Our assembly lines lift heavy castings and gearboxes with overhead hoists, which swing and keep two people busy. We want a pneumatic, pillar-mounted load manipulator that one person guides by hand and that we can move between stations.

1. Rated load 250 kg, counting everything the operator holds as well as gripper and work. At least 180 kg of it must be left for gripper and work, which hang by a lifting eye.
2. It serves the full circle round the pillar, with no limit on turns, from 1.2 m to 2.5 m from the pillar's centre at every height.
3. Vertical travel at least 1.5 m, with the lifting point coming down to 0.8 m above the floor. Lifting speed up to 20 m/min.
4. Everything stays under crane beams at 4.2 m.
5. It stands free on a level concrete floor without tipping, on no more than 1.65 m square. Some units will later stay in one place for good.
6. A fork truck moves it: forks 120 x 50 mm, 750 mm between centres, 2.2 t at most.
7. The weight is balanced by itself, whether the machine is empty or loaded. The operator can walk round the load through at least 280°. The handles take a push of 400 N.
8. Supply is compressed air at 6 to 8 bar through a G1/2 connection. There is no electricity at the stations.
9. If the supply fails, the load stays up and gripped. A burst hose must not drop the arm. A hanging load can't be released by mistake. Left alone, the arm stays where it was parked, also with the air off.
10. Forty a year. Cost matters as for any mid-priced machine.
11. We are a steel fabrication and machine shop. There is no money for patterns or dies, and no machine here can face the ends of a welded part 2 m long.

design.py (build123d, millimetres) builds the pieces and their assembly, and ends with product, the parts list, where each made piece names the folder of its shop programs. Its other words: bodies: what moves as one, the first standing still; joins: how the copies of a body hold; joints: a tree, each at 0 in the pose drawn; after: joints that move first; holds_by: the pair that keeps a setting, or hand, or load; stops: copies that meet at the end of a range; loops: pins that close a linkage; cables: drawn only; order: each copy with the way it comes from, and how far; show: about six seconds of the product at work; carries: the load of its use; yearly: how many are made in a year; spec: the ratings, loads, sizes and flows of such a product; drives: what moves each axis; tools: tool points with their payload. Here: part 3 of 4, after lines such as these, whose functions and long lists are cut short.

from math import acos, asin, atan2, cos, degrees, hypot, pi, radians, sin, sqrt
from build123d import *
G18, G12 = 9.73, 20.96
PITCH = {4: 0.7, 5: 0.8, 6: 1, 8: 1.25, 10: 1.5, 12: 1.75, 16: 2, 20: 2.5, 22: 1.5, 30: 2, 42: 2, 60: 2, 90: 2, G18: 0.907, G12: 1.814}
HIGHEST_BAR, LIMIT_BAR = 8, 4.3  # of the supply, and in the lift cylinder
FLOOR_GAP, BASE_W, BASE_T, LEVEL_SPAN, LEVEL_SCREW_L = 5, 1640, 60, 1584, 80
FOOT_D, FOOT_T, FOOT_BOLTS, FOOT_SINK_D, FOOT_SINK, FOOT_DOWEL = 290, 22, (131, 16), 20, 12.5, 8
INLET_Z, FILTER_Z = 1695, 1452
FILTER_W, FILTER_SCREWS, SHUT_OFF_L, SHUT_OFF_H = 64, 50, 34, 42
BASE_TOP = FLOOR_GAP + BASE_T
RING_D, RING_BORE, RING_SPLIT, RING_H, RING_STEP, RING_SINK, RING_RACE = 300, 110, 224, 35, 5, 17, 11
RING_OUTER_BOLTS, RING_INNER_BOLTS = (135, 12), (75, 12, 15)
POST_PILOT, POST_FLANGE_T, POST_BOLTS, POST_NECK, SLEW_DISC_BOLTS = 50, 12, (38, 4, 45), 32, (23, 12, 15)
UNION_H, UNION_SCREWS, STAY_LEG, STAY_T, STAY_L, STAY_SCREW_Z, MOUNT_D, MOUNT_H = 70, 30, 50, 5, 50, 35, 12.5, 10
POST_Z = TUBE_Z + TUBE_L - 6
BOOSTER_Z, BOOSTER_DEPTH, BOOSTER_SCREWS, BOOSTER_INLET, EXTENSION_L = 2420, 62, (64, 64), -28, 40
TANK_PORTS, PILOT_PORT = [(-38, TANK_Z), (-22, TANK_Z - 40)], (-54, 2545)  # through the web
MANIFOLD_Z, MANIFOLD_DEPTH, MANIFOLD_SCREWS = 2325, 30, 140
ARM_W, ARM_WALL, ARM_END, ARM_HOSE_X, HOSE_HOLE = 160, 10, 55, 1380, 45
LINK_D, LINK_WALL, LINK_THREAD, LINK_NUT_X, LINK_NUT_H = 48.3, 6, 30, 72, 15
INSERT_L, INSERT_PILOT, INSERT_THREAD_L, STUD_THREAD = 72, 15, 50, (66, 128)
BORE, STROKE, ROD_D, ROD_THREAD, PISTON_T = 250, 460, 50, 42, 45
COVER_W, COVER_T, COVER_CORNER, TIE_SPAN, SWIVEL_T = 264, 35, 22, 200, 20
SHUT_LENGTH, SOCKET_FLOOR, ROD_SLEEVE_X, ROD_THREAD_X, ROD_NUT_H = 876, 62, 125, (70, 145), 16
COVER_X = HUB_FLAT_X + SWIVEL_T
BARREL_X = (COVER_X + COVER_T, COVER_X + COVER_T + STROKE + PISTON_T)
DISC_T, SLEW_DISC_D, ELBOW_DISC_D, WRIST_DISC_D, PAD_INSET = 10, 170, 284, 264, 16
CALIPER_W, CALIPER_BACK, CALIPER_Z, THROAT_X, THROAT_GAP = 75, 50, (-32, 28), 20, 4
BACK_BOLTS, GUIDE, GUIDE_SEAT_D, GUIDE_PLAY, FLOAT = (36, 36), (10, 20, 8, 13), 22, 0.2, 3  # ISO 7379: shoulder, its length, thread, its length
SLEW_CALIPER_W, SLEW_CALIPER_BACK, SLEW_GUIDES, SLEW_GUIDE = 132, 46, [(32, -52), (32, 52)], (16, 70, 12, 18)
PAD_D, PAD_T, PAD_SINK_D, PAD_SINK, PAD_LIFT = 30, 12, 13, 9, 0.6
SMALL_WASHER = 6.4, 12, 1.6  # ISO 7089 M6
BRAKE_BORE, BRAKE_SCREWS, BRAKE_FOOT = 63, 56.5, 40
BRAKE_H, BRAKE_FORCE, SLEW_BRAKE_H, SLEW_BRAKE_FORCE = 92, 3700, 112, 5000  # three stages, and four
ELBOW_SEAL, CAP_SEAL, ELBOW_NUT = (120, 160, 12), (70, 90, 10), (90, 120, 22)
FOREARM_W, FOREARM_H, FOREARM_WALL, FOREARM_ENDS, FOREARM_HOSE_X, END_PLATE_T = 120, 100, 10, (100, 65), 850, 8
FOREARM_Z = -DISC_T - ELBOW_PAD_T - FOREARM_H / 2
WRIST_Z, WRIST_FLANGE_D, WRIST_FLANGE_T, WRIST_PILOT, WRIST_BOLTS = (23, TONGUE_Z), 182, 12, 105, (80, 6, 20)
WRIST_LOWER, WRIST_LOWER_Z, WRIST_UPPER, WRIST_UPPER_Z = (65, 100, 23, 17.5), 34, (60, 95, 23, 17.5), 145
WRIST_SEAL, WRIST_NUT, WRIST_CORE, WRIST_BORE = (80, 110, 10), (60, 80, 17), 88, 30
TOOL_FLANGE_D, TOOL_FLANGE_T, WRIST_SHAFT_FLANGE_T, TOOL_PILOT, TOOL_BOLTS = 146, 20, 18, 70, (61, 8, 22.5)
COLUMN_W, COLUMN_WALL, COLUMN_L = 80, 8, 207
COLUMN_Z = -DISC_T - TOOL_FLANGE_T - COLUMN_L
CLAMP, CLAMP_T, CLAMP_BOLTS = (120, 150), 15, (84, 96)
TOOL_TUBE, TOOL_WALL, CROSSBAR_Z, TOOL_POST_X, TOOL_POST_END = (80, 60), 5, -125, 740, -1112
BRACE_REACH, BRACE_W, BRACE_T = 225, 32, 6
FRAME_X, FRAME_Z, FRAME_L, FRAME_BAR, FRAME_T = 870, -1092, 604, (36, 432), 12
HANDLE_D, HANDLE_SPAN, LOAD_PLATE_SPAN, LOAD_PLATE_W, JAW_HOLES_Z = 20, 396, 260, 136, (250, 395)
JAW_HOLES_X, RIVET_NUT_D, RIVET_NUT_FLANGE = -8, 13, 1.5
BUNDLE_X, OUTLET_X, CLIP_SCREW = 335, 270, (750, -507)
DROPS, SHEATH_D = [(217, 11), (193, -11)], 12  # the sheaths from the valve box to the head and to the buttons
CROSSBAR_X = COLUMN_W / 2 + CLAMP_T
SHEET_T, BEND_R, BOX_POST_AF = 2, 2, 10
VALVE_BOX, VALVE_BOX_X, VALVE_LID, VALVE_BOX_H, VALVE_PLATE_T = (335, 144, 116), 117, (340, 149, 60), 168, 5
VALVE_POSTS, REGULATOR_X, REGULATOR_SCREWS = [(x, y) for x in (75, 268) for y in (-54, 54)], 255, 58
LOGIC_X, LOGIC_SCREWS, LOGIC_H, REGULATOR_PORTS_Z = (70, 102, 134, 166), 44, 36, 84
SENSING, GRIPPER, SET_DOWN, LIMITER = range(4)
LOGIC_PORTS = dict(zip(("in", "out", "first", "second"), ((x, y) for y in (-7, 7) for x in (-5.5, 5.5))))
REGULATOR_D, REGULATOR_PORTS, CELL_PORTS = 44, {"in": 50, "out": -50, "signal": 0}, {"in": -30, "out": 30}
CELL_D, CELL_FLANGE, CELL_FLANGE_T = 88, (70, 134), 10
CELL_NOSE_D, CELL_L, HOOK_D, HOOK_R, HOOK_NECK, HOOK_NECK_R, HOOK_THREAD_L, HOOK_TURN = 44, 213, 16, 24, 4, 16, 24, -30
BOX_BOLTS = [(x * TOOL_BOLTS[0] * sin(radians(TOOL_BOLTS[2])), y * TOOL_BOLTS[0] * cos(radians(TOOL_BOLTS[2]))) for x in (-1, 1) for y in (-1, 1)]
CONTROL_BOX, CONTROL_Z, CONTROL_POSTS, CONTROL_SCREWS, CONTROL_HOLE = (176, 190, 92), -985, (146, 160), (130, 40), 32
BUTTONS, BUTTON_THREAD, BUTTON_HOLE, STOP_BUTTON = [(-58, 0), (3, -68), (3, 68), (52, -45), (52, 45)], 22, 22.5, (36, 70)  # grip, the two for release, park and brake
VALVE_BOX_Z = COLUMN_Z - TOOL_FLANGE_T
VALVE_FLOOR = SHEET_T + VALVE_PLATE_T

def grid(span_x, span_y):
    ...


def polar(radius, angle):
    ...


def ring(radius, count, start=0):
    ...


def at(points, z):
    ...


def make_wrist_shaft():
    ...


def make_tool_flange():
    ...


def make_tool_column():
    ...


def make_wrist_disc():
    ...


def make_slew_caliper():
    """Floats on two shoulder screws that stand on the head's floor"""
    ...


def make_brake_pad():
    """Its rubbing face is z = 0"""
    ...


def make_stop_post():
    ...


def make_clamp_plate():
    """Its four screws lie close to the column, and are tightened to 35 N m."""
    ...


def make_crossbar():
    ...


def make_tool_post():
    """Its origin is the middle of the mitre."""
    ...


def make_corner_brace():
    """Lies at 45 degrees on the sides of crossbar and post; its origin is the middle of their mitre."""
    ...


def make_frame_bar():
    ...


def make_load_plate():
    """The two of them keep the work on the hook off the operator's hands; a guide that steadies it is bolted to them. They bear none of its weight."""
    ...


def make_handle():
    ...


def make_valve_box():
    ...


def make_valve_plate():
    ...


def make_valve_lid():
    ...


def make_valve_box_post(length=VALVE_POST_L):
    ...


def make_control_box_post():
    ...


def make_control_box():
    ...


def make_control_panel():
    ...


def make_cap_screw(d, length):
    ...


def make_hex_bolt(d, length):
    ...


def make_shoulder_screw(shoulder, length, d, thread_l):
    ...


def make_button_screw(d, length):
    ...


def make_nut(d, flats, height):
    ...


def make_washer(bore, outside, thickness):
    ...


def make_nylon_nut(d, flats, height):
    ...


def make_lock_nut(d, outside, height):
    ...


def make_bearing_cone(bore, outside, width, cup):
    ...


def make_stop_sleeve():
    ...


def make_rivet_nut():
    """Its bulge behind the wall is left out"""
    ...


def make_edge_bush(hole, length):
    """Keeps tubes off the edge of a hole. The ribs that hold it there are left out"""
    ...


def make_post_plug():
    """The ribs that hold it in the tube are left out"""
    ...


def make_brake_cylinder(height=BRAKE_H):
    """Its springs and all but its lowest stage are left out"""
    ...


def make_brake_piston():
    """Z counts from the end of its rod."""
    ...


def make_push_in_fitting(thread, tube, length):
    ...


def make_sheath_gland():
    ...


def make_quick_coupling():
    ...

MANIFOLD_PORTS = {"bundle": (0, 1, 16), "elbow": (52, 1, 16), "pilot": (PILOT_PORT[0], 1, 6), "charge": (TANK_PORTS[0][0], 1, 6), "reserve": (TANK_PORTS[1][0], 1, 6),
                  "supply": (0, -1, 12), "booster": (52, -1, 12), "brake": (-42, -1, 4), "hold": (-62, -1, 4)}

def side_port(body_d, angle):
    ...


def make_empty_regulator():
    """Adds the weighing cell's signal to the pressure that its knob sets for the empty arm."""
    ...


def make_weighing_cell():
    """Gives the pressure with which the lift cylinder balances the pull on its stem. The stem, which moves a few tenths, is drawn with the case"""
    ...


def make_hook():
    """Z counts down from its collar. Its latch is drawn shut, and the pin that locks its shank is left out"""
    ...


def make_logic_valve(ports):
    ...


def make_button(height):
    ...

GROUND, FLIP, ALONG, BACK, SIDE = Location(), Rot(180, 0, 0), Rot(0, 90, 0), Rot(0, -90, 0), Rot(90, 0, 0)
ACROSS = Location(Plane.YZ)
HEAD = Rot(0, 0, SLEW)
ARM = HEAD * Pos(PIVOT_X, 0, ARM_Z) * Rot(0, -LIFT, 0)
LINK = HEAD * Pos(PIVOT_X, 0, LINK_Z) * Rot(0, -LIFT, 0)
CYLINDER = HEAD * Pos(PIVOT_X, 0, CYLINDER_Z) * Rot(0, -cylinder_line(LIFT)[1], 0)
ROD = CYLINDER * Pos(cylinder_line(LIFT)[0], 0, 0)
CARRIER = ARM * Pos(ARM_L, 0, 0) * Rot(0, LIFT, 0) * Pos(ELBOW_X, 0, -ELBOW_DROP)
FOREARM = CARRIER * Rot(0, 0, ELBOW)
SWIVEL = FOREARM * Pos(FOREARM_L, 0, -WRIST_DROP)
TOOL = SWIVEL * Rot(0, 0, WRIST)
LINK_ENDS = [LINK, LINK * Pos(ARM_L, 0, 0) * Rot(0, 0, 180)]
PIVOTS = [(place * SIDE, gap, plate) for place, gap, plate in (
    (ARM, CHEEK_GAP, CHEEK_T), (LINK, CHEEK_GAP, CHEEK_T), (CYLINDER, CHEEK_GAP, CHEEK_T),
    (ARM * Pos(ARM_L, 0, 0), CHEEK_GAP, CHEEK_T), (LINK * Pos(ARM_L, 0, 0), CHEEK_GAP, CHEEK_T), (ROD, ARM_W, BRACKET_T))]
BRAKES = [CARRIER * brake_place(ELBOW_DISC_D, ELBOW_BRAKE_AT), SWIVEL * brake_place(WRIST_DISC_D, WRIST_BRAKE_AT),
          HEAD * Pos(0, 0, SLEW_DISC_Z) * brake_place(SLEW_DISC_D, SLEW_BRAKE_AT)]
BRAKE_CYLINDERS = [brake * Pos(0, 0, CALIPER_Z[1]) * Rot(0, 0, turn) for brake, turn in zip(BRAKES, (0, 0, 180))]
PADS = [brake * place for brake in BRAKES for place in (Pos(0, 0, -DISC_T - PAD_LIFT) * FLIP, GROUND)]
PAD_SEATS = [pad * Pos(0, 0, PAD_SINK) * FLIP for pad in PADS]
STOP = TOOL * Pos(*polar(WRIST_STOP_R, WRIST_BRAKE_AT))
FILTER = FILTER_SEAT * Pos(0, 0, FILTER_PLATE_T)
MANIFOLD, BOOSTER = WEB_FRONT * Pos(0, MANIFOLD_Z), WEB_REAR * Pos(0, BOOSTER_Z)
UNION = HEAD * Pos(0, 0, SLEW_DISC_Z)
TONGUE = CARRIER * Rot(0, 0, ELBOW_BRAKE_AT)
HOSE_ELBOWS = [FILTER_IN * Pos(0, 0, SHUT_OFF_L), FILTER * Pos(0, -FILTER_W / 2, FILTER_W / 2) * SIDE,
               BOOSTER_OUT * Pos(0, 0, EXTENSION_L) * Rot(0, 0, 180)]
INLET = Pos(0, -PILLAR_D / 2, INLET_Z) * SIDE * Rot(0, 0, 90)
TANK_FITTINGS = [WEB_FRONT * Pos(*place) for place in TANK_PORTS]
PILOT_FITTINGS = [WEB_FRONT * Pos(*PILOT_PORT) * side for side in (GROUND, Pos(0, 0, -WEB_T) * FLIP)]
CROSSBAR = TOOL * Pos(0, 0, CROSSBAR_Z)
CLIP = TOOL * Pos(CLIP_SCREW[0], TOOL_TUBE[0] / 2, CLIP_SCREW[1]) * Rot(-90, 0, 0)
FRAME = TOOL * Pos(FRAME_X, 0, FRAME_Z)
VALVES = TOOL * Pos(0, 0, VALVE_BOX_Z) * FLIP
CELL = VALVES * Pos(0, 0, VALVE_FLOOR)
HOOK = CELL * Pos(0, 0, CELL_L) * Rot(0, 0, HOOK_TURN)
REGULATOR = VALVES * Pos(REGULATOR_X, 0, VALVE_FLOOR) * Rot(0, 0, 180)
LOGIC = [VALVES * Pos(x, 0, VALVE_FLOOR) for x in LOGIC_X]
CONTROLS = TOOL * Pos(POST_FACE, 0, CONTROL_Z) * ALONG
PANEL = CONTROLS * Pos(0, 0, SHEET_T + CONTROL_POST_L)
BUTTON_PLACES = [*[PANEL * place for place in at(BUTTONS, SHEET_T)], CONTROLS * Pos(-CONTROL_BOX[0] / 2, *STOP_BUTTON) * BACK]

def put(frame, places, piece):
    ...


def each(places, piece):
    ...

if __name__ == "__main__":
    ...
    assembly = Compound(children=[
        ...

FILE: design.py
        *each([brake * ACROSS * place for brake in BRAKES[:2] for place in at(grid(*BACK_BOLTS), CALIPER_BACK + GUIDE[1])], make_shoulder_screw(*GUIDE)),  # Caliper screw
        *each(BRAKE_CYLINDERS[:2], make_brake_cylinder()),  # Brake cylinder
        *each([brake * Pos(0, 0, PAD_T) for brake in BRAKES[:2]], make_brake_piston()),  # Brake piston
        BRAKES[2] * make_slew_caliper(),  # Slew caliper-1
        *put(BRAKES[2], at(SLEW_GUIDES, CALIPER_Z[0] - FLOAT + SLEW_GUIDE[1]), make_shoulder_screw(*SLEW_GUIDE)),  # Slew caliper screw
        BRAKE_CYLINDERS[2] * make_brake_cylinder(SLEW_BRAKE_H),  # Slew brake cylinder-1
        BRAKES[2] * Pos(0, 0, PAD_T) * make_brake_piston(),  # Slew brake piston-1
        *each([cylinder * place for cylinder in BRAKE_CYLINDERS for place in at(grid(BRAKE_SCREWS, BRAKE_SCREWS), BRAKE_FOOT)], make_cap_screw(6, 50)),  # Brake screw
        *each(PADS, make_brake_pad()),  # Brake pad
        *each(PAD_SEATS, make_washer(*SMALL_WASHER)),  # Pad washer
        *each([seat * Pos(0, 0, SMALL_WASHER[2]) for seat in PAD_SEATS], make_button_screw(6, 12)),  # Pad screw

        TOOL * make_wrist_shaft(),  # Wrist shaft-1
        TOOL * Pos(0, 0, WRIST_LOWER_Z) * make_bearing_cone(*WRIST_LOWER),  # Wrist lower cone-1
        TOOL * Pos(0, 0, WRIST_UPPER_Z) * FLIP * make_bearing_cone(*WRIST_UPPER),  # Wrist upper cone-1
        TOOL * Pos(0, 0, WRIST_UPPER_Z) * make_lock_nut(*WRIST_NUT),  # Wrist nut-1
        TOOL * make_wrist_disc(),  # Wrist disc-1
        STOP * make_stop_post(),  # Stop post-1
        STOP * make_stop_sleeve(),  # Stop sleeve-1
        STOP * Pos(0, 0, -DISC_T) * FLIP * make_cap_screw(12, 25),  # Stop screw-1
        *each([TOOL * Pos(0, 0, -DISC_T), VALVES], make_tool_flange()),  # Tool flange
        *put(TOOL, [place * FLIP for place in at(ring(*TOOL_BOLTS), -DISC_T - TOOL_FLANGE_T)], make_cap_screw(10, 45)),  # Tool screw
        TOOL * Pos(0, 0, COLUMN_Z) * make_tool_column(),  # Tool column-1
        *put(CROSSBAR, [turn * Pos(0, 0, COLUMN_W / 2) for turn in (ALONG, BACK)], make_clamp_plate()),  # Clamp plate
        *put(CROSSBAR * BACK, at(grid(*CLAMP_BOLTS), CROSSBAR_X), make_cap_screw(12, 130)),  # Clamp screw
        *put(CROSSBAR * ALONG, at(grid(*CLAMP_BOLTS), CROSSBAR_X), make_nylon_nut(12, 18, 10.8)),  # Clamp nut
        CROSSBAR * make_crossbar(),  # Crossbar-1
        CROSSBAR * Pos(BUNDLE_X, 0, TOOL_TUBE[1] / 2) * make_push_in_fitting(G12, 16, 12),  # Bundle gland-1
        CROSSBAR * Pos(OUTLET_X, 0, TOOL_TUBE[1] / 2) * make_quick_coupling(),  # Gripper coupling-1
        CROSSBAR * Pos(TOOL_POST_X, 0, 0) * make_tool_post(),  # Tool post-1
        TOOL * Pos(TOOL_POST_X, 0, TOOL_POST_END) * make_post_plug(),  # Post plug-1
        CLIP * make_rivet_nut(),  # Post rivet nut-1
        CLIP * Pos(0, 0, RIVET_NUT_FLANGE) * make_hex_bolt(10, 16),  # Post bolt-1
        *put(CROSSBAR, [Pos(TOOL_POST_X, y, 0) * SIDE for y in (-TOOL_TUBE[0] / 2, TOOL_TUBE[0] / 2 + BRACE_T)], make_corner_brace()),  # Corner brace
        *put(FRAME, [Pos(0, 0, z) for z in (-FRAME_T, FRAME_L)], make_frame_bar()),  # Frame bar
        *put(FRAME, [Pos(0, (y * LOAD_PLATE_SPAN + FRAME_T) / 2, 0) * SIDE for y in (-1, 1)], make_load_plate()),  # Load plate
        *put(FRAME, [Pos(JAW_HOLES_X, -(LOAD_PLATE_SPAN + FRAME_T) / 2, z) * SIDE for z in JAW_HOLES_Z], make_hex_bolt(12, 20)),  # Jaw bolt
        *put(FRAME, [Pos(0, y * HANDLE_SPAN / 2, 0) for y in (-1, 1)], make_handle()),  # Handle
        *put(FRAME, [Pos(0, y * HANDLE_SPAN / 2, 0) * end for end in (Pos(0, 0, -FRAME_T) * FLIP, Pos(0, 0, FRAME_L + FRAME_T)) for y in (-1, 1)], make_cap_screw(8, 25)),  # Handle screw

        VALVES * Pos(VALVE_BOX_X, 0, 0) * make_valve_box(),  # Valve box-1
        VALVES * Pos(VALVE_BOX_X, 0, SHEET_T) * make_valve_plate(),  # Valve plate-1
        CELL * make_weighing_cell(),  # Weighing cell-1
        HOOK * make_hook(),  # Hook-1
        *put(CELL, at(BOX_BOLTS, CELL_FLANGE_T), make_cap_screw(10, 50)),  # Valve box screw
        *put(VALVES, [place * FLIP for place in at(BOX_BOLTS, -TOOL_FLANGE_T)], make_nut(10, 16, 8.4)),  # Valve box nut
        REGULATOR * make_empty_regulator(),  # Empty regulator-1
        *put(REGULATOR, at([(0, -REGULATOR_SCREWS / 2), (0, REGULATOR_SCREWS / 2)], 8), make_cap_screw(4, 12)),  # Regulator screw
        LOGIC[LIMITER] * make_logic_valve(2),  # Limiter-1
        LOGIC[SET_DOWN] * make_logic_valve(3),  # Set-down valve-1
        LOGIC[GRIPPER] * make_logic_valve(4),  # Gripper valve-1
        LOGIC[SENSING] * make_logic_valve(2),  # Sensing valve-1
        *put(VALVES, at([(x, y * LOGIC_SCREWS / 2) for x in LOGIC_X for y in (-1, 1)], VALVE_FLOOR + LOGIC_H), make_cap_screw(4, 40)),  # Logic screw
        *put(VALVES, at(VALVE_POSTS, VALVE_FLOOR), make_valve_box_post()),  # Valve box post
        *put(VALVES, [place * FLIP for place in at(VALVE_POSTS, 0)], make_button_screw(5, 16)),  # Valve post screw
        VALVES * Pos(VALVE_BOX_X, 0, VALVE_BOX_H) * FLIP * make_valve_lid(),  # Valve lid-1
        CONTROLS * make_control_box(),  # Control box-1
        *put(CONTROLS, at(grid(*CONTROL_SCREWS), SHEET_T), make_cap_screw(5, 8)),  # Control box screw
        *put(CONTROLS, at(grid(*CONTROL_POSTS), SHEET_T), make_control_box_post()),  # Control box post
        PANEL * make_control_panel(),  # Control panel-1
        *each([*[VALVES * place for place in at(VALVE_POSTS, VALVE_BOX_H)], *[CONTROLS * place * FLIP for place in at(grid(*CONTROL_POSTS), 0)],
               *[PANEL * place for place in at(grid(*CONTROL_POSTS), SHEET_T)]], make_button_screw(5, 10)),  # Cover screw
        *each([*[CROSSBAR * place * FLIP for place in at(DROPS, -TOOL_TUBE[1] / 2)], *[TOOL * place for place in at(DROPS, VALVE_BOX_Z)]], make_sheath_gland()),  # Sheath gland
        CONTROLS * Pos(0, 0, SHEET_T) * make_edge_bush(CONTROL_HOLE, 8),  # Tube bush-1
        *each([ARM * Pos(ARM_HOSE_X, 0, ARM_W / 2), FOREARM * Pos(FOREARM_HOSE_X, 0, FOREARM_Z - FOREARM_H / 2) * FLIP], make_edge_bush(HOSE_HOLE, 12)),  # Hose bush
        *each(BUTTON_PLACES[:3], make_button(12)),  # Push button
        *each(BUTTON_PLACES[3:5], make_button(12)),  # Latching button
        BUTTON_PLACES[5] * make_button(34),  # Stop button-1
        *each([place * Pos(0, 0, -SHEET_T) * FLIP for place in BUTTON_PLACES], make_nut(BUTTON_THREAD, 27, 5)),  # Button nut
    ])


# ---------------------------------------------------------------- The product
def spot(frame, x=0, y=0, z=0):
    return [round(v, 3) for v in (frame * Pos(x, y, z)).position]


def way(frame, x, y, z):
    return [round(v, 6) for v in (frame * Pos(x, y, z)).position - frame.position]


def c(name, first=1, last=None):
    """The copies of a piece, from one number to another."""
    return [f"{name}-{i}" for i in range(first, (last or first) + 1)]


def one(*names):
    return [f"{name}-1" for name in names]


def made(material, finish, *names):
    return {name: {"folder": name.lower().replace(" ", "_"), "material": material, "finish": finish} for name in names}


def thread(d, start, end, male=True):
    ends = [[0, 0, v] if isinstance(v, (int, float)) else list(v) for v in (start, end)]
    return {"male": male, "d": d, "pitch": PITCH[d], "from": ends[0], "to": ends[1]}

def unit(name, finish, grams, *threads, material="steel"):
    return {"bought": name, "finish": finish, "material": material, "grams": grams, **({"threads": list(threads)} if threads else {})}


def standard(size, *names):
    return {name: {"bought": size} for name in names}


S235, S355, CRMO, FREE_CUTTING, SHEET = "mild steel S235", "structural steel S355", "alloy steel 42CrMo4", "free-cutting steel 11SMnPb30", "steel DC01"
PALE, RED, BLACK, GREY, ZINC = "#d6d4cc paint", "#8c1c1c paint", "#161618 paint", "#a4a6aa paint", "zinc steel"
SLEWING_RING = "crossed roller slewing ring bearing 110 x 300 x 40, through-hardened, 16 mm rollers, 520 kN static, sealed"
PIVOT_BEARING = "full complement cylindrical roller bearing NNF 5008-2LS, 40 x 68 x 38, sealed"
LIFT_CYLINDER = "pneumatic tie-rod cylinder built to order, 250 bore, 460 stroke, cushioned, low-friction seals, 10 bar"
BRAKE_CYLINDER, SLEW_BRAKE_CYLINDER = (f"multi-stage brake cylinder, 63 bore, 5 stroke, {force} N by spring, released by air at 4.5 bar, M6 rod thread"
                                       for force in (BRAKE_FORCE, SLEW_BRAKE_FORCE))
ROTARY_UNION = "rotary union for air G1/2 on ball bearings, 10 bar"
LOGIC_VALVES = {"Limiter": f"relieving pressure regulator, sealed at {LIMIT_BAR} bar,", "Set-down valve": "3/2 threshold valve, set to shut 0.1 bar above the bare gripper's signal,",
                "Gripper valve": "air-piloted 3/2 memory valve", "Sensing valve": "3/2 pressure sequence valve, set to 5 bar,"}
SHUT_OFF_UNIT = "lockable exhausting 3/2 shut-off valve G1/2"
FILTER_UNIT = "air filter regulator G1/2, 0.5 to 10 bar"

# Socket screws are of class 10.9. Screws without a lock nut go in with thread locker, pipe threads with sealant; the swivels' bearings are packed with grease.
pieces = {
    **made(S235, PALE, "Base plate"),
    **made(S355, "#8f8d84 paint", "Loop plate", "Fork loop"),
    **made(S355, PALE, "Pillar foot", "Pillar tube", "Pillar flange", "Post plate"),
    **made(S355, "blackened steel", "Turntable"),
    **made(S355, RED, "Head floor", "Head cheek", "Head web", "Reservoir shell", "Reservoir end", "Arm tube", "Arm hub", "Bracket plate", "Stop bridge",
           "Link tube", "Link insert", "Elbow housing", "Elbow cheek", "Elbow stiffener", "Brake tongue", "Elbow cap", "Elbow pad", "Forearm tube",
           "Stop lug", "Caliper hanger", "Forearm heel", "Forearm end", "Bumper lug", "Wrist pad", "Tool flange", "Tool column"),
    **made(S355, ZINC, "Link stud", "Link hub", "Cylinder hub", "Swivel plate", "Rod socket", "Rod hub", "Stop collar"),
    **made(S355, ZINC, "Slew disc", "Elbow disc", "Wrist disc"),
    **made(S355, "#2a2228 paint", "Wrist housing"),
    **made(S235, ZINC, "Centre post", "Filter plate", "Union stay", "Pivot sleeve", "Rod sleeve", "Valve plate"),
    **made("steel C45", ZINC, "Pivot spacer"),
    **made(FREE_CUTTING, ZINC, "Pin cap", "Valve box post", "Control box post"),
    **made(CRMO, "steel", "Pivot pin", "Rod pin"),
    **made(CRMO, "blackened steel", "Elbow shaft", "Wrist shaft", "Stop post"),
    **made("aluminium 6061-T6", "aluminium", "Caliper"),
    **made("aluminium 6061-T6", "#2b2d30 aluminium", "Slew caliper"),
    **made("aluminium 6061-T6", "#77797c paint", "Handle"),
    **made("phenolic laminate", "brown plastic", "Brake pad"),
    **made(S355, BLACK, "Clamp plate", "Crossbar", "Tool post", "Corner brace", "Frame bar", "Load plate"),
    **made(SHEET, "#26282a paint", "Valve box"),
    **made(SHEET, GREY, "Valve lid", "Control box", "Control panel"),

    **standard("ISO4017 M16x40", "Swivel screw"), **standard("ISO4017 M12x50", "Elbow screw"), **standard("ISO4017 M12x20", "Jaw bolt"),
    **standard("ISO4017 M10x25", "Loop screw"), **standard("ISO4017 M10x16", "Post bolt"), **standard("ISO4017 M8x10", "Bracket bolt"),
    **standard("ISO4762 M16x55", "Inner ring screw"), **standard("ISO4762 M16x45", "Outer ring screw"),
    **standard("ISO4762 M12x130", "Clamp screw"), **standard("ISO4762 M12x90", "Collar screw"),
    **standard("ISO4762 M12x25", "Foot screw", "Stop screw"), **standard("ISO4762 M10x45", "Tool screw"), **standard("ISO4762 M10x50", "Valve box screw"),
    **standard("ISO4762 M10x25", "Wrist screw"), **standard("ISO4762 M8x25", "Post screw", "Filter plate screw", "Handle screw"),
    **standard("ISO4762 M5x8", "Control box screw"), **standard("ISO4762 M6x70", "Booster screw"), **standard("ISO4762 M6x50", "Brake screw"),
    **standard("ISO4762 M6x40", "Manifold screw"), **standard("ISO4762 M6x35", "Elbow cap screw"), **standard("ISO4762 M6x20", "Slew disc screw"),
    **standard("ISO7380 M6x12", "Pad screw"), **standard("ISO7089 M6", "Pad washer"), **standard("ISO4762 M5x75", "Filter screw"), **standard("ISO4762 M5x16", "Relay screw"),
    **standard("ISO4762 M4x40", "Logic screw"), **standard("ISO4762 M4x12", "Regulator screw"),
    **standard("ISO10642 M10x25", "Pin screw"), **standard("ISO7380 M5x16", "Valve post screw"), **standard("ISO7380 M5x10", "Cover screw", "Stay screw"),
    **standard("ISO7040 M12", "Collar nut", "Clamp nut"), **standard("ISO4032 M10", "Valve box nut"), **standard("ISO2338 8x24", "Foot dowel"),
    "Levelling screw": unit("hollow levelling screw M20 x 80 with 11 mm bore", ZINC, 190, thread(20, 0, -LEVEL_SCREW_L)),
    **{name: unit(f"shoulder screw ISO 7379 {shoulder} x {length}, M{d}", "blackened steel", grams, thread(d, -length, -length - thread_l))
       for name, (shoulder, length, d, thread_l), grams in (("Caliper screw", GUIDE, 27), ("Slew caliper screw", SLEW_GUIDE, 160))},
    "Link nut": unit("thin hexagon nut ISO 8675 M30 x 2", ZINC, 130, thread(LINK_THREAD, 0, LINK_NUT_H, False)),
    "Rod nut": unit("piston rod nut M42 x 2", ZINC, 290, thread(ROD_THREAD, 0, ROD_NUT_H, False)),
    "Elbow nut": unit("lock nut KMFE 18, M90 x 2, with locking screw", "steel", 800, thread(ELBOW_NUT[0], 0, ELBOW_NUT[2], False)),
    "Wrist nut": unit("lock nut KMFE 12, M60 x 2, with locking screw", "steel", 270, thread(WRIST_NUT[0], 0, WRIST_NUT[2], False)),
    "Button nut": unit("panel nut M22 x 1.5", ZINC, 8, thread(BUTTON_THREAD, 0, 5, False)),

    "Slewing ring outer": unit(SLEWING_RING, "#6d6f68 steel", 7400, *[thread(16, (x, y, 0), (x, y, RING_H), False) for x, y in ring(*RING_OUTER_BOLTS)]),
    "Slewing ring inner": unit(SLEWING_RING, "steel", 7400),
    "Pivot bearing outer": unit(PIVOT_BEARING, "steel", 230),
    "Pivot bearing inner": unit(PIVOT_BEARING, "steel", 300),
    **{f"{place} {part}": unit(f"taper roller bearing {number}", "steel", round(grams * share))
       for place, number, grams in (("Elbow lower", "32020 X", 1900), ("Elbow upper", "32018 X", 1750), ("Wrist lower", "32013 X", 630), ("Wrist upper", "32012 X", 590))
       for part, share in (("cup", 0.35), ("cone", 0.65))},
    "Elbow seal": unit("shaft seal DIN 3760 A 120 x 160 x 12", "black rubber", 140, material="rubber NBR"),
    "Cap seal": unit("shaft seal DIN 3760 A 70 x 90 x 10", "black rubber", 40, material="rubber NBR"),
    "Wrist seal": unit("shaft seal DIN 3760 A 80 x 110 x 10", "black rubber", 65, material="rubber NBR"),
    "Buffer": unit("rubber buffer 40 x 20 with M10 stud", "black rubber", 50, thread(10, 0, -11), material="rubber NR"),
    "Elbow buffer": unit("polyurethane buffer 40 x 40 with steel end plates and M10 stud, 70 Shore A, 50 J", "black rubber", 100, thread(10, 0, -11), material="TPU"),
    "Union mount": unit("rubber mount 12.5 x 10 with M5 stud and M5 bush", "black rubber", 5, thread(5, 0, -8), thread(5, MOUNT_H, MOUNT_H - 6.5, False), material="rubber NR"),
    "Stop sleeve": unit("polyurethane buffer sleeve 30 x 20 x 22, 90 Shore A", "black rubber", 11, material="TPU"),
    "Post rivet nut": unit("flat-head rivet nut M10", ZINC, 9, thread(10, RIVET_NUT_FLANGE, -16, False)),
    "Tube bush": unit("ribbed edge bush for a 32 mm hole", "black plastic", 2, material="LDPE"),
    "Hose bush": unit("ribbed edge bush for a 45 mm hole", "black plastic", 3, material="LDPE"),
    "Hand hole plug": unit("ribbed plug for a 100 mm hole", "#d6d4cc plastic", 20, material="LDPE"),
    "Hook": unit("forged shank hook M16 with safety latch, 500 kg", "blackened steel", 250, thread(HOOK_D, 0, -HOOK_THREAD_L), material=CRMO),
    "Post plug": unit("ribbed tube plug 80 x 60", "black plastic", 35, material="LDPE"),

    "Lift cylinder": unit(LIFT_CYLINDER, "#b9b7ac aluminium", 26000, *[thread(16, (x, y, COVER_X), (x, y, COVER_X + 26), False) for x, y in grid(TIE_SPAN, TIE_SPAN)],
                          *[thread(G12, (0, side * COVER_W / 2, z), (0, side * (COVER_W / 2 - 18), z), False)
                            for side, z in ((-1, COVER_X + COVER_T / 2), (1, BARREL_X[1] + COVER_T / 2))], material="aluminium"),
    "Piston rod": unit(LIFT_CYLINDER, "chrome", 16500, thread(ROD_THREAD, -ROD_THREAD_X[0], -ROD_THREAD_X[1])),
    "Piston seal": unit(LIFT_CYLINDER, "black rubber", 60, material="rubber NBR"),
    "Brake cylinder": unit(BRAKE_CYLINDER, "aluminium", 1200, material="aluminium"),
    "Brake piston": unit(BRAKE_CYLINDER, "chrome", 400, thread(6, 0, 12, False)),
    "Slew brake cylinder": unit(SLEW_BRAKE_CYLINDER, "#2b2d30 aluminium", 1500, material="aluminium"),
    "Slew brake piston": unit(SLEW_BRAKE_CYLINDER, "chrome", 450, thread(6, 0, 12, False)),
    "Union spindle": unit(ROTARY_UNION, "steel", 140, thread(G12, 0, -14)),
    "Union housing": unit(ROTARY_UNION, "brass", 480, *[thread(5, (0, y, UNION_H), (0, y, UNION_H - 11), False) for y in (-UNION_SCREWS / 2, UNION_SCREWS / 2)], material="brass"),
    "Filter regulator": unit(FILTER_UNIT, "#5f6360 paint", 750, thread(G18, FILTER_W, FILTER_W - 10, False), thread(16, (FILTER_W / 2 + 3, 0, FILTER_W / 2), (FILTER_W / 2 - 13, 0, FILTER_W / 2), False),
                             *[thread(G12, (0, y * FILTER_W / 2, FILTER_W / 2), (0, y * (FILTER_W / 2 - 16), FILTER_W / 2), False) for y in (-1, 1)], material="aluminium"),
    "Regulator knob": unit(FILTER_UNIT, "#2f6f96 plastic", 40, thread(16, 0, -12), material="acetal (POM)"),
    "Gauge": unit("pressure gauge 40 mm G1/8, 0 to 10 bar", "black plastic", 60, thread(G18, 0, -8), material="ABS"),
    "Shut-off valve": unit(SHUT_OFF_UNIT, "#5f6360 paint", 220, thread(G12, 0, -13), thread(G12, SHUT_OFF_L, SHUT_OFF_L - 16, False),
                           thread(10, (SHUT_OFF_H, 0, SHUT_OFF_L / 2), (SHUT_OFF_H - 14, 0, SHUT_OFF_L / 2), False), material="aluminium"),
    "Shut-off knob": unit(SHUT_OFF_UNIT, "#2f6f96 plastic", 15, thread(10, 0, -11), material="acetal (POM)"),
    "Port extension": unit("pipe extension G1/2 x 40", "nickel", 120, thread(G12, 0, -13), thread(G12, EXTENSION_L, EXTENSION_L - 16, False), material="brass"),
    "Hose elbow": unit("swivel elbow G1/2 with 13 mm hose tail and clip", "nickel", 130, thread(G12, 0, -13), material="brass"),
    "Inlet elbow": unit("through-wall elbow G1/2, 13 mm hose tail outside, 12 mm push-in port inside", "nickel", 145, thread(G12, 0, -13), material="brass"),
    "Post fitting": unit("push-in fitting G1/2 for 12 mm", "nickel", 45, thread(G12, 0, -12), material="brass"),
    "Bundle gland": unit("conduit gland G1/2 for a 16 mm sheath", "nickel", 45, thread(G12, 0, -12), material="brass"),
    "Sheath gland": unit("gland G1/2 for a 12 mm sheath", "black plastic", 10, thread(G12, 0, -VALVE_FLOOR), material="PA6"),
    "Reservoir fitting": unit("push-in fitting G1/8 for 6 mm", "nickel", 10, thread(G18, 0, -6), material="brass"),
    "Pilot fitting": unit("short push-in fitting G1/8 for 6 mm", "nickel", 10, thread(G18, 0, -5), material="brass"),
    "Non-return valve": unit("push-in non-return valve G1/8 for 6 mm", "nickel", 12, thread(G18, 0, -6), material="brass"),
    "Drain cock": unit("drain cock G1/8", "nickel", 18, thread(G18, 0, -6), material="brass"),
    "Check valve": unit("air-piloted 2/2 blocking valve G1/2, built to order to shut also when its hose falls under 1 bar, with outflow throttle, bleed button and 13 mm hose tail", "#3a3c3e paint", 280, thread(G12, 0, -13), material="brass"),
    "Silencer": unit("sintered throttle silencer G1/2", "brass", 75, thread(G12, 0, -13), material="brass"),
    "Gripper coupling": unit("self-sealing quick coupling G1/2 with a 4 mm push-in port inside", "#55575a steel", 230, thread(G12, 0, -9)),
    "Manifold": unit("multi-way air terminal block with seven push-in ports and two multi-tube plugs", "aluminium", 420, material="aluminium"),
    "Booster": unit("pilot-operated precision regulator (volume booster) G1/2, 4000 l/min", "#1c1e22 paint", 1300, thread(G12, (0, -28, BOOSTER_DEPTH), (0, -28, BOOSTER_DEPTH - 16), False), material="aluminium"),
    "Relay valve": unit("air-piloted 3/2 brake valve with throttle", "#3a3c3e paint", 220, material="aluminium"),
    "Weighing cell": unit("pneumatic tension load cell, three 75 mm diaphragms, 1 bar for 1,330 N, rated 5 kN", "#222426 paint", 2600,
                          thread(HOOK_D, CELL_L, CELL_L - HOOK_THREAD_L - 4, False), material="aluminium 7075-T6"),
    "Empty regulator": unit("precision adding regulator with knob, bias 1.8 to 2.8 bar", "#55575a paint", 480, material="aluminium"),
    **{name: unit(f"{kind} with 4 mm ports", "#3c5f8a plastic", 70, material="PA6-GF30") for name, kind in LOGIC_VALVES.items()},
    "Push button": unit("3/2 push-button air valve, 22 mm", "black plastic", 45, thread(BUTTON_THREAD, 0, -14), material="PA6-GF30"),
    "Latching button": unit("3/2 push-on push-off air valve, 22 mm", "black plastic", 50, thread(BUTTON_THREAD, 0, -14), material="PA6-GF30"),
    "Stop button": unit("3/2 latching stop-button air valve, 22 mm", "#4a1214 plastic", 60, thread(BUTTON_THREAD, 0, -14), material="PA6-GF30"),
}
pieces["Link stud"]["threads"] = [thread(LINK_THREAD, *STUD_THREAD)]
pieces["Link insert"]["threads"] = [thread(LINK_THREAD, 0, INSERT_THREAD_L, False)]


def pin_set(n):
    """What stands still with pin n: pin, sleeve, inner rings, spacers, caps and screws."""
    return [*(one("Rod pin", "Rod sleeve") if n == 6 else c("Pivot pin", n) + c("Pivot sleeve", n)),
            *[copy for name in ("Pivot bearing inner", "Pivot spacer", "Pin cap", "Pin screw") for copy in c(name, 2 * n - 1, 2 * n)]]


def outer_rings(*pins):
    return [copy for n in pins for copy in c("Pivot bearing outer", 2 * n - 1, 2 * n)]


def pad_set(n):
    return c("Brake pad", n) + c("Pad washer", n) + c("Pad screw", n)


def brake_unit(n):
    """The caliper, the cylinder and the piston of brake n."""
    return one("Slew caliper", "Slew brake cylinder", "Slew brake piston") if n == 3 else [f"{name}-{n}" for name in ("Caliper", "Brake cylinder", "Brake piston")]


def guide_screws(n):
    return c("Slew caliper screw", 1, 2) if n == 3 else c("Caliper screw", 4 * n - 3, 4 * n)


def caliper_set(n):
    """What floats with caliper n."""
    return brake_unit(n)[:2] + pad_set(2 * n - 1) + c("Brake screw", 4 * n - 3, 4 * n) + (guide_screws(n) if n < 3 else [])


BRAKE_JOINTS = (("elbow brake", "carrier", "Elbow disc-1"), ("swivel brake", "forearm", "Wrist disc-1"), ("slew brake", "head", "Slew disc-1"))
bodies = {
    "pillar": one("Base plate"),
    "head": [*one("Slewing ring inner", "Turntable", "Head floor", "Head web", "Reservoir shell", "Reservoir end", "Non-return valve", "Reservoir fitting", "Drain cock",
                  "Union housing", "Union stay", "Manifold", "Booster", "Port extension"),
             *c("Inner ring screw", 1, 12), *c("Head cheek", 1, 2), *c("Pilot fitting", 1, 2), *c("Union mount", 1, 2), *c("Stay screw", 1, 4), *c("Manifold screw", 1, 2),
             *c("Booster screw", 1, 4), *c("Hose elbow", 3), *pin_set(1), *pin_set(2), *pin_set(3), *guide_screws(3)],
    "arm": [*one("Arm tube", "Stop bridge", "Hose bush", "Bracket bolt"), *c("Arm hub", 1, 2), *c("Bracket plate", 1, 2), *c("Buffer", 1, 4), *outer_rings(1, 4), *pin_set(6)],
    "link": [*one("Link tube"), *[copy for name in ("Link insert", "Link nut", "Link stud", "Link hub", "Stop collar") for copy in c(name, 1, 2)],
             *[copy for name in ("Collar screw", "Collar nut") for copy in c(name, 1, 4)], *outer_rings(2, 5)],
    "cylinder": [*one("Cylinder hub", "Swivel plate", "Lift cylinder", "Check valve", "Silencer"), *c("Swivel screw", 1, 4), *outer_rings(3)],
    "rod": [*one("Piston rod", "Rod nut", "Rod socket", "Rod hub"), *c("Piston seal", 1, 2), *outer_rings(6)],
    "carrier": [*one("Elbow housing", "Brake tongue", "Stop lug", "Elbow seal", "Elbow lower cup", "Elbow upper cup", "Elbow cap", "Cap seal", "Relay valve"),
                *c("Elbow cheek", 1, 2), *c("Elbow stiffener", 1, 2), *c("Elbow buffer", 1, 2), *c("Elbow cap screw", 1, 4), *c("Relay screw", 1, 2), *pin_set(4), *pin_set(5)],
    "forearm": [*one("Elbow shaft", "Elbow lower cone", "Elbow upper cone", "Elbow nut", "Elbow disc", "Elbow pad", "Forearm tube", "Forearm heel", "Forearm end",
                     "Bumper lug", "Wrist pad", "Caliper hanger", "Wrist housing", "Wrist seal", "Wrist lower cup", "Wrist upper cup"),
                *c("Elbow screw", 1, 8), *c("Buffer", 5), *c("Hose bush", 2), *c("Wrist screw", 1, 6)],
    "tool": [*one("Wrist shaft", "Wrist lower cone", "Wrist upper cone", "Wrist nut", "Wrist disc", "Stop post", "Stop sleeve", "Stop screw", "Tool column", "Crossbar",
                  "Gripper coupling", "Tool post", "Post plug", "Post bolt", "Valve box", "Valve plate", "Weighing cell", "Hook", "Empty regulator", "Valve lid",
                  "Control box", "Control panel", "Stop button", "Bundle gland", "Post rivet nut", "Tube bush", *LOGIC_VALVES),
             *c("Regulator screw", 1, 2), *c("Tool screw", 1, 8), *c("Logic screw", 1, 8), *c("Cover screw", 1, 12), *c("Button nut", 1, 6), *c("Push button", 3),
             *[copy for name in ("Tool flange", "Clamp plate", "Corner brace", "Frame bar", "Load plate", "Jaw bolt", "Handle", "Push button", "Latching button") for copy in c(name, 1, 2)],
             *[copy for name in ("Clamp screw", "Clamp nut", "Handle screw", "Valve box screw", "Valve box nut", "Sheath gland", "Valve box post",
                                 "Valve post screw", "Control box post", "Control box screw") for copy in c(name, 1, 4)]],
    **{f"{name} caliper": caliper_set(n) for n, (name, _, _) in enumerate(BRAKE_JOINTS, 1)},
    **{f"{name} pad": brake_unit(n)[2:] + pad_set(2 * n) for n, (name, _, _) in enumerate(BRAKE_JOINTS, 1)},
}

HUBS = ["Arm hub-1", "Link hub-1", "Cylinder hub-1", "Arm hub-2", "Link hub-2", "Rod hub-1"]


def joined(how, first, *others):
    return [[first, other, how] for other in others]


# All welds are MAG fillets, but for the butt welds at the tool's mitre and the link's inserts. The pillar's foot and flange have two each, of 10 mm leg:
# The head's cheeks are welded through to its floor, from both sides in their bevels: ground flush outside, with a 10 mm fillet inside.
joins = [
    *[join for n in range(1, 5) for join in joined("weld", f"Fork loop-{n}", f"Loop plate-{n}")],
    *joined("weld", "Pillar tube-1", "Pillar foot-1", "Pillar flange-1", "Post plate-1"),
    *joined("weld", "Head floor-1", *c("Head cheek", 1, 2)), *joined("weld", "Head web-1", *c("Head cheek", 1, 2), "Reservoir shell-1"),
    *joined("weld", "Reservoir shell-1", "Reservoir end-1"),
    *joined("weld", "Arm tube-1", *c("Arm hub", 1, 2), *c("Bracket plate", 1, 2), "Stop bridge-1"), *joined("weld", "Stop bridge-1", *c("Bracket plate", 1, 2)),
    *joined("weld", "Link tube-1", *c("Link insert", 1, 2)), *joined("weld", "Link stud-1", "Link hub-1"), *joined("weld", "Link stud-2", "Link hub-2"),
    *joined("weld", "Cylinder hub-1", "Swivel plate-1"), *joined("weld", "Rod hub-1", "Rod socket-1"),
    *joined("weld", "Elbow housing-1", *c("Elbow cheek", 1, 2), "Brake tongue-1"),
    *joined("weld", "Brake tongue-1", "Stop lug-1"), *joined("weld", "Wrist pad-1", "Caliper hanger-1"),
    *joined("weld", "Elbow cheek-1", "Elbow stiffener-1"), *joined("weld", "Elbow cheek-2", "Elbow stiffener-2"),
    *joined("weld", "Forearm tube-1", *one("Elbow pad", "Forearm heel", "Forearm end", "Bumper lug", "Wrist pad")),
    *joined("weld", "Tool column-1", *c("Tool flange", 1, 2)),
    *joined("weld", "Crossbar-1", "Clamp plate-1", "Tool post-1", *c("Corner brace", 1, 2)), *joined("weld", "Tool post-1", *c("Corner brace", 1, 2), *c("Frame bar", 1, 2)),
    *joined("weld", "Frame bar-1", *c("Load plate", 1, 2)), *joined("weld", "Frame bar-2", *c("Load plate", 1, 2)),
    *[join for n, hub in enumerate(HUBS, 1) for join in joined("press", hub, *outer_rings(n))],
    *joined("press", "Base plate-1", *c("Foot dowel", 1, 2)), *joined("press", "Tool post-1", "Post plug-1"), *joined("crimp", "Tool post-1", "Post rivet nut-1"),
    *joined("press", "Elbow housing-1", *one("Elbow lower cup", "Elbow upper cup", "Elbow seal")), *joined("press", "Elbow cap-1", "Cap seal-1"),
    *joined("press", "Wrist housing-1", *one("Wrist lower cup", "Wrist upper cup", "Wrist seal")),
    *[[host, bush, "press"] for host, bush in zip(one("Pillar tube", "Tool post", "Arm tube", "Forearm tube"), one("Hand hole plug", "Tube bush") + c("Hose bush", 1, 2))],
    *joined("clamp", "Link tube-1", *c("Stop collar", 1, 2)),
]

UP, DOWN, OUT, IN, LEFT, RIGHT = (0, 0, 1), (0, 0, -1), (1, 0, 0), (-1, 0, 0), (0, 1, 0), (0, -1, 0)


def first(*copies):
    return {"put": list(copies)}


def step(copies, frame, side, travel):
    return {"put": [copies] if isinstance(copies, str) else copies, "from": way(frame, *side), "travel": travel}


def round_about(name, frame, points, rise):
    """Screws round a column: each comes in from the side, then along its axis."""
    return [{"put": c(name, n), "path": [way(frame, 0, 0, rise), way(frame, *polar(160, degrees(atan2(y, x))), 0)]} for n, (x, y) in enumerate(points, 1)]


def group(name, *steps):
    return {"group": name, "steps": list(steps)}


def bearings_in(n):
    place = PIVOTS[n - 1][0]
    return [step(c("Pivot bearing outer", 2 * n - 1) + c("Pivot bearing inner", 2 * n - 1), place, UP, 50), step(pin_set(n)[1], place, DOWN, 150),
            step(c("Pivot bearing outer", 2 * n) + c("Pivot bearing inner", 2 * n), place, DOWN, 50),
            step(c("Pivot spacer", 2 * n - 1), place, UP, 15), step(c("Pivot spacer", 2 * n), place, DOWN, 15)]


def pin_in(n):
    place = PIVOTS[n - 1][0]
    return [step(pin_set(n)[0], place, UP, 220), *[step(c(name, end), place, side, 40) for end, side in ((2 * n - 1, UP), (2 * n, DOWN)) for name in ("Pin cap", "Pin screw")]]


def brake_in(n):
    """With air on its cylinder, the slew's caliper slides onto its disc from behind, the others along the rim."""
    brake, (caliper, cylinder, piston), (slide, screws) = BRAKES[n - 1], brake_unit(n), (OUT, UP) if n == 3 else (LEFT, OUT)
    return [group(f"brake cylinder {n}", first(cylinder, piston), *[step(copy, brake, DOWN, 30) for copy in pad_set(2 * n)]),
            group(f"brake {n}", first(caliper), *[step(copy, brake, UP, 70) for copy in pad_set(2 * n - 1)],
                  step(f"@brake cylinder {n}", brake, UP, 40), step(c("Brake screw", 4 * n - 3, 4 * n), brake, UP, 130)),
            step(f"@brake {n}", brake, slide, 170), step(guide_screws(n), brake, screws, 100)]


order = [
    first("Base plate-1"), step(c("Levelling screw", 1, 4), GROUND, UP, 100), step(c("Foot dowel", 1, 2), GROUND, UP, 30),
    *[move for n in range(1, 5) for move in (group(f"loop {n}", first(f"Loop plate-{n}"), step(f"Fork loop-{n}", GROUND, UP, 30)), step(f"@loop {n}", GROUND, UP, 30))],
    step(c("Loop screw", 1, 16), GROUND, UP, 40),
    group("centre post", first("Centre post-1"), step("Post fitting-1", GROUND, DOWN, 30)),
    group("pillar", first("Pillar foot-1"), step("Pillar tube-1", GROUND, UP, 30), step("Pillar flange-1", GROUND, UP, 30), step("Post plate-1", GROUND, UP, 50),
          step("@centre post", GROUND, UP, 60), step(c("Post screw", 1, 4), GROUND, UP, 150), step("Inlet elbow-1", GROUND, RIGHT, 40)),
    step("@pillar", GROUND, UP, 40), *round_about("Foot screw", GROUND, ring(*FOOT_BOLTS), 50),

    group("head", first("Head floor-1"), step(c("Head cheek", 1, 2), HEAD, UP, 30), step("Head web-1", HEAD, IN, 130), step("Reservoir shell-1", HEAD, IN, 120),
          step("Reservoir end-1", HEAD, IN, 100), step("Turntable-1", HEAD, DOWN, 30), step(one("Slewing ring inner", "Slewing ring outer"), HEAD, DOWN, 30),
          step(c("Inner ring screw", 1, 12), HEAD, DOWN, 90)),
    step("@head", GROUND, UP, 140), *round_about("Outer ring screw", GROUND, ring(*RING_OUTER_BOLTS), -60),
    {"put": ["Slew disc-1"], "path": [way(HEAD, 0, 0, 14), way(HEAD, -260, 0, 0)]}, step(c("Slew disc screw", 1, SLEW_DISC_BOLTS[1]), GROUND, UP, 30),
    {"put": one("Union spindle", "Union housing"), "path": [way(HEAD, 0, 0, 21), way(HEAD, 220, 0, 0)]},
    *[{"put": [mount], "path": [way(HEAD, 0, 0, 10), way(HEAD, 160, 0, 0)]} for mount in c("Union mount", 1, 2)],
    {"put": ["Union stay-1"], "path": [way(HEAD, 0, 0, 1), way(HEAD, -200, 0, 0)]}, step(c("Stay screw", 1, 2), HEAD, UP, 30), step(c("Stay screw", 3, 4), HEAD, IN, 120),
    *brake_in(3),
    step(one("Non-return valve", "Reservoir fitting", "Pilot fitting"), HEAD, OUT, 160), step("Pilot fitting-2", HEAD, IN, 120), step("Drain cock-1", HEAD, DOWN, 30),
    step("Manifold-1", HEAD, OUT, 180), step(c("Manifold screw", 1, 2), HEAD, OUT, 190),
    step("Booster-1", HEAD, IN, 120), step(c("Booster screw", 1, 4), HEAD, IN, 130), step("Port extension-1", HEAD, IN, 60), step("Hose elbow-3", HEAD, IN, 60),

    group("swivel mount", first("Swivel plate-1"), step("Cylinder hub-1", CYLINDER, IN, 30), *bearings_in(3)),
    group("rod eye", first("Rod hub-1"), step("Rod socket-1", ROD, IN, 30), *bearings_in(6)),
    group("cylinder", first("Lift cylinder-1", "Piston rod-1", *c("Piston seal", 1, 2)), step("@swivel mount", CYLINDER, IN, 30), step(c("Swivel screw", 1, 4), CYLINDER, IN, 60),
          step("Rod nut-1", ROD, OUT, 90), step("@rod eye", ROD, OUT, 70), step("Check valve-1", CYLINDER, RIGHT, 30), step("Silencer-1", CYLINDER, LEFT, 30)),
    step("@cylinder", CYLINDER, OUT, 150), *pin_in(3),
    *[group(f"link eye {n}", first(f"Link hub-{n}"), step(f"Link stud-{n}", end, OUT, 30), *bearings_in(pin), step(f"Link nut-{n}", end, OUT, 70))
      for n, end, pin in zip((1, 2), LINK_ENDS, (2, 5))],
    group("link", first("Link tube-1"), *[step(f"Link insert-{n}", end, IN, 30) for n, end in enumerate(LINK_ENDS, 1)],
          step("Stop collar-1", LINK, OUT, 400), step("Stop collar-2", LINK, OUT, 150), *[step(f"@link eye {n}", end, IN, 60) for n, end in enumerate(LINK_ENDS, 1)],
          step(c("Collar screw", 1, 4), LINK, DOWN, 100), step(c("Collar nut", 1, 4), LINK, UP, 30)),
    step("@link", LINK, OUT, 120), *pin_in(2),
    group("arm", first("Arm tube-1"), step(c("Arm hub", 1, 2), ARM, RIGHT, 180), step("Stop bridge-1", ARM, DOWN, 30), step("Bracket plate-1", ARM, RIGHT, 30),
          step("Bracket plate-2", ARM, LEFT, 30), *bearings_in(1), *bearings_in(4), step(c("Buffer", 1, 2), ARM, IN, 40), step(c("Buffer", 3, 4), ARM, OUT, 40),
          step("Hose bush-1", ARM, UP, 20), step("Bracket bolt-1", ARM, RIGHT, 20)),
    step("@arm", ARM, UP, 450), *pin_in(1), *pin_in(6),

    group("carrier", first("Elbow housing-1"), step("Brake tongue-1", TONGUE, OUT, 30), step("Stop lug-1", CARRIER, DOWN, 30),
          step("Elbow cheek-1", CARRIER, RIGHT, 30), step("Elbow cheek-2", CARRIER, LEFT, 30),
          step("Elbow stiffener-1", CARRIER, RIGHT, 30), step("Elbow stiffener-2", CARRIER, LEFT, 30),
          step(one("Elbow lower cup", "Elbow lower cone"), CARRIER, DOWN, 70), step("Elbow seal-1", CARRIER, DOWN, 30), step(one("Elbow upper cup", "Elbow upper cone"), CARRIER, UP, 150)),
    step("@carrier", CARRIER, OUT, 200), *pin_in(4), *pin_in(5),
    group("end swivel", first("Wrist housing-1"), step(one("Wrist lower cup", "Wrist lower cone"), SWIVEL, DOWN, 50), step("Wrist seal-1", SWIVEL, DOWN, 30),
          step(one("Wrist upper cup", "Wrist upper cone"), SWIVEL, UP, 50), step("Wrist shaft-1", SWIVEL, DOWN, 160), step("Wrist nut-1", SWIVEL, UP, 30)),
    group("forearm", first("Forearm tube-1"), step("Elbow pad-1", FOREARM, UP, 30), step("Wrist pad-1", FOREARM, DOWN, 30), step("Caliper hanger-1", FOREARM, DOWN, 30),
          step("Forearm heel-1", FOREARM, IN, 30),
          step("Forearm end-1", FOREARM, OUT, 30), step("Bumper lug-1", FOREARM, RIGHT, 30), step("Buffer-5", FOREARM, IN, 30), step("Hose bush-2", FOREARM, DOWN, 20),
          step("Elbow disc-1", FOREARM, UP, 30), step("Elbow shaft-1", FOREARM, UP, 30), step(c("Elbow screw", 1, 8), FOREARM, UP, 60),
          step("@end swivel", SWIVEL, DOWN, 30), *round_about("Wrist screw", SWIVEL, ring(*WRIST_BOLTS), -35)),
    step("@forearm", FOREARM, DOWN, 380), step("Elbow nut-1", CARRIER, UP, 110),
    group("elbow cap", first("Elbow cap-1"), step("Cap seal-1", CARRIER, UP, 20)), step("@elbow cap", CARRIER, UP, 90), step(c("Elbow cap screw", 1, 4), CARRIER, UP, 90),
    *brake_in(1), step("Elbow buffer-1", TONGUE, RIGHT, 30), step("Elbow buffer-2", TONGUE, LEFT, 30),
    step("Relay valve-1", CARRIER, UP, 260), step(c("Relay screw", 1, 2), CARRIER, UP, 260),

    group("stop", first("Stop post-1"), step("Stop sleeve-1", GROUND, DOWN, 30)),
    group("wrist disc", first("Wrist disc-1"), step("@stop", GROUND, UP, 30), step("Stop screw-1", GROUND, DOWN, 40)), step("@wrist disc", TOOL, DOWN, 50),
    group("column", first("Tool column-1"), step("Tool flange-1", TOOL, UP, 30), step("Tool flange-2", TOOL, DOWN, 30)),
    step("@column", TOOL, DOWN, 30), *round_about("Tool screw", TOOL, ring(*TOOL_BOLTS), -55),
    *brake_in(2),
    group("valve box", first("Valve box-1"), step("Valve plate-1", VALVES, UP, 130), step(c("Valve box post", 1, 4), VALVES, UP, 130), step(c("Valve post screw", 1, 4), VALVES, DOWN, 30),
          step(c("Sheath gland", 3, 4), VALVES, DOWN, 20), step(one("Weighing cell", "Empty regulator", *LOGIC_VALVES), VALVES, UP, 180),
          step(c("Regulator screw", 1, 2) + c("Logic screw", 1, 8), VALVES, UP, 180)),
    step("@valve box", VALVES, UP, 30), step(c("Valve box screw", 1, 4), VALVES, UP, 190), *round_about("Valve box nut", VALVES, BOX_BOLTS, -25),
    step("Valve lid-1", VALVES, UP, 200), step(c("Cover screw", 1, 4), VALVES, UP, 20), step("Hook-1", VALVES, UP, 40),
    group("control box", first("Control box-1"), step("Stop button-1", CONTROLS, IN, 60), {"put": ["Button nut-6"], "path": [way(CONTROLS, 55, 0, 0), way(CONTROLS, 0, 0, 80)]},
          step(c("Control box post", 1, 4), CONTROLS, UP, 100), step(c("Cover screw", 5, 8), CONTROLS, DOWN, 20)),
    group("control panel", first("Control panel-1"), step(c("Push button", 1, 3) + c("Latching button", 1, 2), PANEL, UP, 60), step(c("Button nut", 1, 5), PANEL, DOWN, 60)),
    group("tool", first("Crossbar-1"), step("Clamp plate-1", TOOL, IN, 30), step("Tool post-1", TOOL, DOWN, 80), step("Corner brace-1", TOOL, RIGHT, 30), step("Corner brace-2", TOOL, LEFT, 30),
          step(c("Frame bar", 1, 2), TOOL, OUT, 30), step(c("Load plate", 1, 2), TOOL, OUT, 160), step(c("Handle", 1, 2), TOOL, OUT, 50),
          step(c("Handle screw", 1, 2), TOOL, DOWN, 40), step(c("Handle screw", 3, 4), TOOL, UP, 40), step(c("Jaw bolt", 1, 2), TOOL, RIGHT, 24),
          step("Post plug-1", TOOL, DOWN, 30), step("Post rivet nut-1", TOOL, LEFT, 25), step("Post bolt-1", TOOL, LEFT, 25),
          step(one("Bundle gland", "Gripper coupling"), TOOL, UP, 30), step(c("Sheath gland", 1, 2), TOOL, DOWN, 20),
          step("@control box", TOOL, OUT, 140), step(c("Control box screw", 1, 4) + one("Tube bush"), TOOL, OUT, 130), step("@control panel", TOOL, OUT, 80), step(c("Cover screw", 9, 12), TOOL, OUT, 30)),
    step("@tool", TOOL, OUT, 300), step("Clamp plate-2", TOOL, IN, 60), step(c("Clamp screw", 1, 4), TOOL, IN, 150), step(c("Clamp nut", 1, 4), TOOL, OUT, 35),

    step("Filter plate-1", FILTER, UP, 30), step(c("Filter plate screw", 1, 2), FILTER, UP, 40),
    group("air preparation", first("Filter regulator-1"), step("Regulator knob-1", GROUND, UP, 30), step("Shut-off valve-1", FILTER, LEFT, 30), step("Shut-off knob-1", GROUND, UP, 30),
          step("Hose elbow-1", FILTER, LEFT, 30), step("Hose elbow-2", FILTER, RIGHT, 30)),
    step("@air preparation", FILTER, UP, 40), step(c("Filter screw", 1, 2), FILTER, UP, 90), step("Gauge-1", FILTER, UP, 30), step("Hand hole plug-1", GROUND, LEFT, 40),
]


def hose(d, *stations, finish="black rubber"):
    """Each station: body, frame, point, and the hose's heading there unless it just runs on."""
    points = [Vector(spot(frame, *point)) for _, frame, point, *_ in stations]
    headings = [Vector(way(station[1], *station[3])) if station[3:] else (points[i] - points[i - 1]).normalized() + (points[i + 1] - points[i]).normalized()
                for i, station in enumerate(stations)]
    return {"d": d, "finish": finish, "through": [[station[0], list(point), list(heading.normalized())] for station, point, heading in zip(stations, points, headings)]}


def on(body, frame, *points):
    return [(body, frame, point) for point in points]


def manifold_port(name):
    x, side, _ = MANIFOLD_PORTS[name]
    return "head", MANIFOLD, (x, 28 * side, MANIFOLD_DEPTH / 2), (0, side, 0)


def into(station):
    return *station[:3], tuple(-v for v in station[3])


def brake_port(n):
    return f"{BRAKE_JOINTS[n - 1][0]} caliper", BRAKE_CYLINDERS[n - 1], (0, -CALIPER_W / 2 - 10, (SLEW_BRAKE_H if n == 3 else BRAKE_H) - 10), LEFT


def to_web(name, fitting):
    """A tube that rises from the manifold and hooks into a fitting in the web."""
    return hose(6, manifold_port(name), ("head", fitting, (0, -70, 44), LEFT), ("head", fitting, (0, -22, 42), LEFT), ("head", fitting, (0, 0, 18), DOWN))


def logic_port(n, name):
    return "tool", LOGIC[n], (*LOGIC_PORTS[name], LOGIC_H + 10), UP


def mouth(frame, body_d, angle):
    return "tool", frame * side_port(body_d, angle), (0, 0, 10), UP


def signal(start, end, lane):
    """A tube that arches from one port in the valve box to another."""
    a, b = ((VALVES.inverse() * frame * Pos(*point)).position for _, frame, point, _ in (start, end))
    crown = ((a.X + b.X) / 2, lane, max(a.Z, b.Z) + min(hypot(b.X - a.X, b.Y - a.Y) / 2 + 2, 55))
    return hose(4, start, ("tool", VALVES, crown, (b.X - a.X, b.Y - a.Y, 0)), into(end), finish=BLUE)


TAIL, LYING, BLUE = (-46, 0, 23), BASE_TOP + 12, "#2f6fb0 plastic"
TO_HEAD, TO_BUTTONS = [("tool", VALVES, (x, -y, VALVE_FLOOR + 30), UP) for x, y in DROPS]
CELL_IN, CELL_OUT = (mouth(CELL, CELL_D, angle) for angle in CELL_PORTS.values())
EMPTY_IN, EMPTY_OUT, EMPTY_SIGNAL = (mouth(REGULATOR, REGULATOR_D, angle) for angle in REGULATOR_PORTS.values())

# The machine has no electrics. Its one supply is air at 6 to 8 bar, 1,700 normal litres a minute at full lifting speed:
#   supply hose > lockable shut-off valve > filter regulator > tube in the pillar > centre post > rotary union > manifold.
#   The bundle between manifold and valve box holds five tubes: supply, reserve, pilot, hold and brake.
#   Lift: manifold > booster > blocking check valve > the cylinder's rear port; the front port breathes through the throttle silencer.
#   Pilot: limiter > weighing cell and empty regulator > the booster's dome. The regulator adds the cell's signal to the empty arm's 2.4 bar, so the
#   cylinder balances what hangs on the hook and no more: 3.9 bar at full load. No button changes it. The sealed limiter stalls the lift at 4.3 bar,
#   with 260 kg on the hook, short of the 450 kg that tip the free base at full reach.
#   Buttons: sensing valve > stop button > the other five. The stop button, or a supply under 5 bar, vents them all, and with them hold and brake.
#   Hold: park button > the check valve's pilot. Vented, the valve shuts both ways and cuts the cylinder off from the booster.
#   It does the same by itself when its hose falls under 1 bar.
#   Brake: its button > the end swivel's brake, and by the manifold to the slew's brake and the elbow's relay valve. Vented, all three go on.
#   Gripper: manifold > non-return valve > reservoir > gripper valve > coupling. The valve stays as it was last set, so the grip outlasts the supply.
#   The grip button opens it. The two release buttons, in series, shut it by way of the set-down valve, which passes only while the hook bears under 15 kg of work.
# Each sheath of tubes is drawn as one hose, and tubes that meet at a tee as ending at the same place
cables = [
    hose(21, ("pillar", HOSE_ELBOWS[0], TAIL, IN),
         *on("pillar", GROUND, (-162, 85, 1235), (-190, 70, 1040), (-280, 60, 739), (-368, 52, 470), (-388, 55, 305), (-368, 105, 160), (-300, 205, LYING + 6), (-140, 262, LYING),
             (25, 225, LYING), (150, 105, LYING), (240, 5, LYING), (390, -44, LYING), (553, 4, LYING), (690, 124, LYING), (725, 275, 85), (664, 430, 110), (544, 577, 145),
             (370, 612, 185), (215, 535, 150), (115, 380, 103), (125, 220, 101), (261, 91, LYING + 2), (420, 100, LYING), (570, 200, LYING), (655, 360, 85), (590, 500, 160),
             (420, 575, 195), (210, 590, 175), (60, 495, 120), (15, 350, 100), (95, 205, 123), (253, 125, 104), (440, 175, 100), (520, 330, 125), (470, 490, 180), (340, 610, 150),
             (150, 600, 100), (20, 510, LYING)), ("pillar", GROUND, (-90, 400, LYING), (-1, -1, 0)), finish="#2b2621 rubber"),
    hose(21, ("pillar", HOSE_ELBOWS[1], TAIL, IN), ("pillar", GROUND, (-156, -57, 1365), DOWN), ("pillar", GROUND, (-85, -112, 1278), (3, -1.6, 0)),
         ("pillar", GROUND, (-6, -134, 1400), (0.1, 0, 1)), ("pillar", INLET, TAIL, OUT)),
    hose(12, ("pillar", INLET, (0, 0, -23), DOWN), ("pillar", GROUND, (0, 45, INLET_Z + 110), UP), ("pillar", GROUND, (0, 0, POST_Z - 24), UP), finish=BLUE),
    hose(12, ("head", UNION, (0, 0, UNION_H + 10), UP), into(manifold_port("supply"))),
    hose(12, manifold_port("booster"), ("head", HEAD, (-35, 55, 2255), IN), ("head", HEAD, (-74, 54, 2295), UP), ("head", BOOSTER, (BOOSTER_INLET, -55, BOOSTER_DEPTH - 14), LEFT)),
    hose(4, manifold_port("brake"), ("head", HEAD, (-16, -48, 2262), IN), ("head", HEAD, (-58, -64, 2294), (-0.5, -0.2, 1)), brake_port(3)),
    to_web("charge", TANK_FITTINGS[0]), to_web("reserve", TANK_FITTINGS[1]), to_web("pilot", PILOT_FITTINGS[0]),
    hose(6, ("head", PILOT_FITTINGS[1], (0, 0, 18), UP), ("head", HEAD, (-62, -31, PILOT_PORT[1] - 2), (0, 1, -0.15)), ("head", BOOSTER, (0, 81, BOOSTER_DEPTH / 2), RIGHT)),
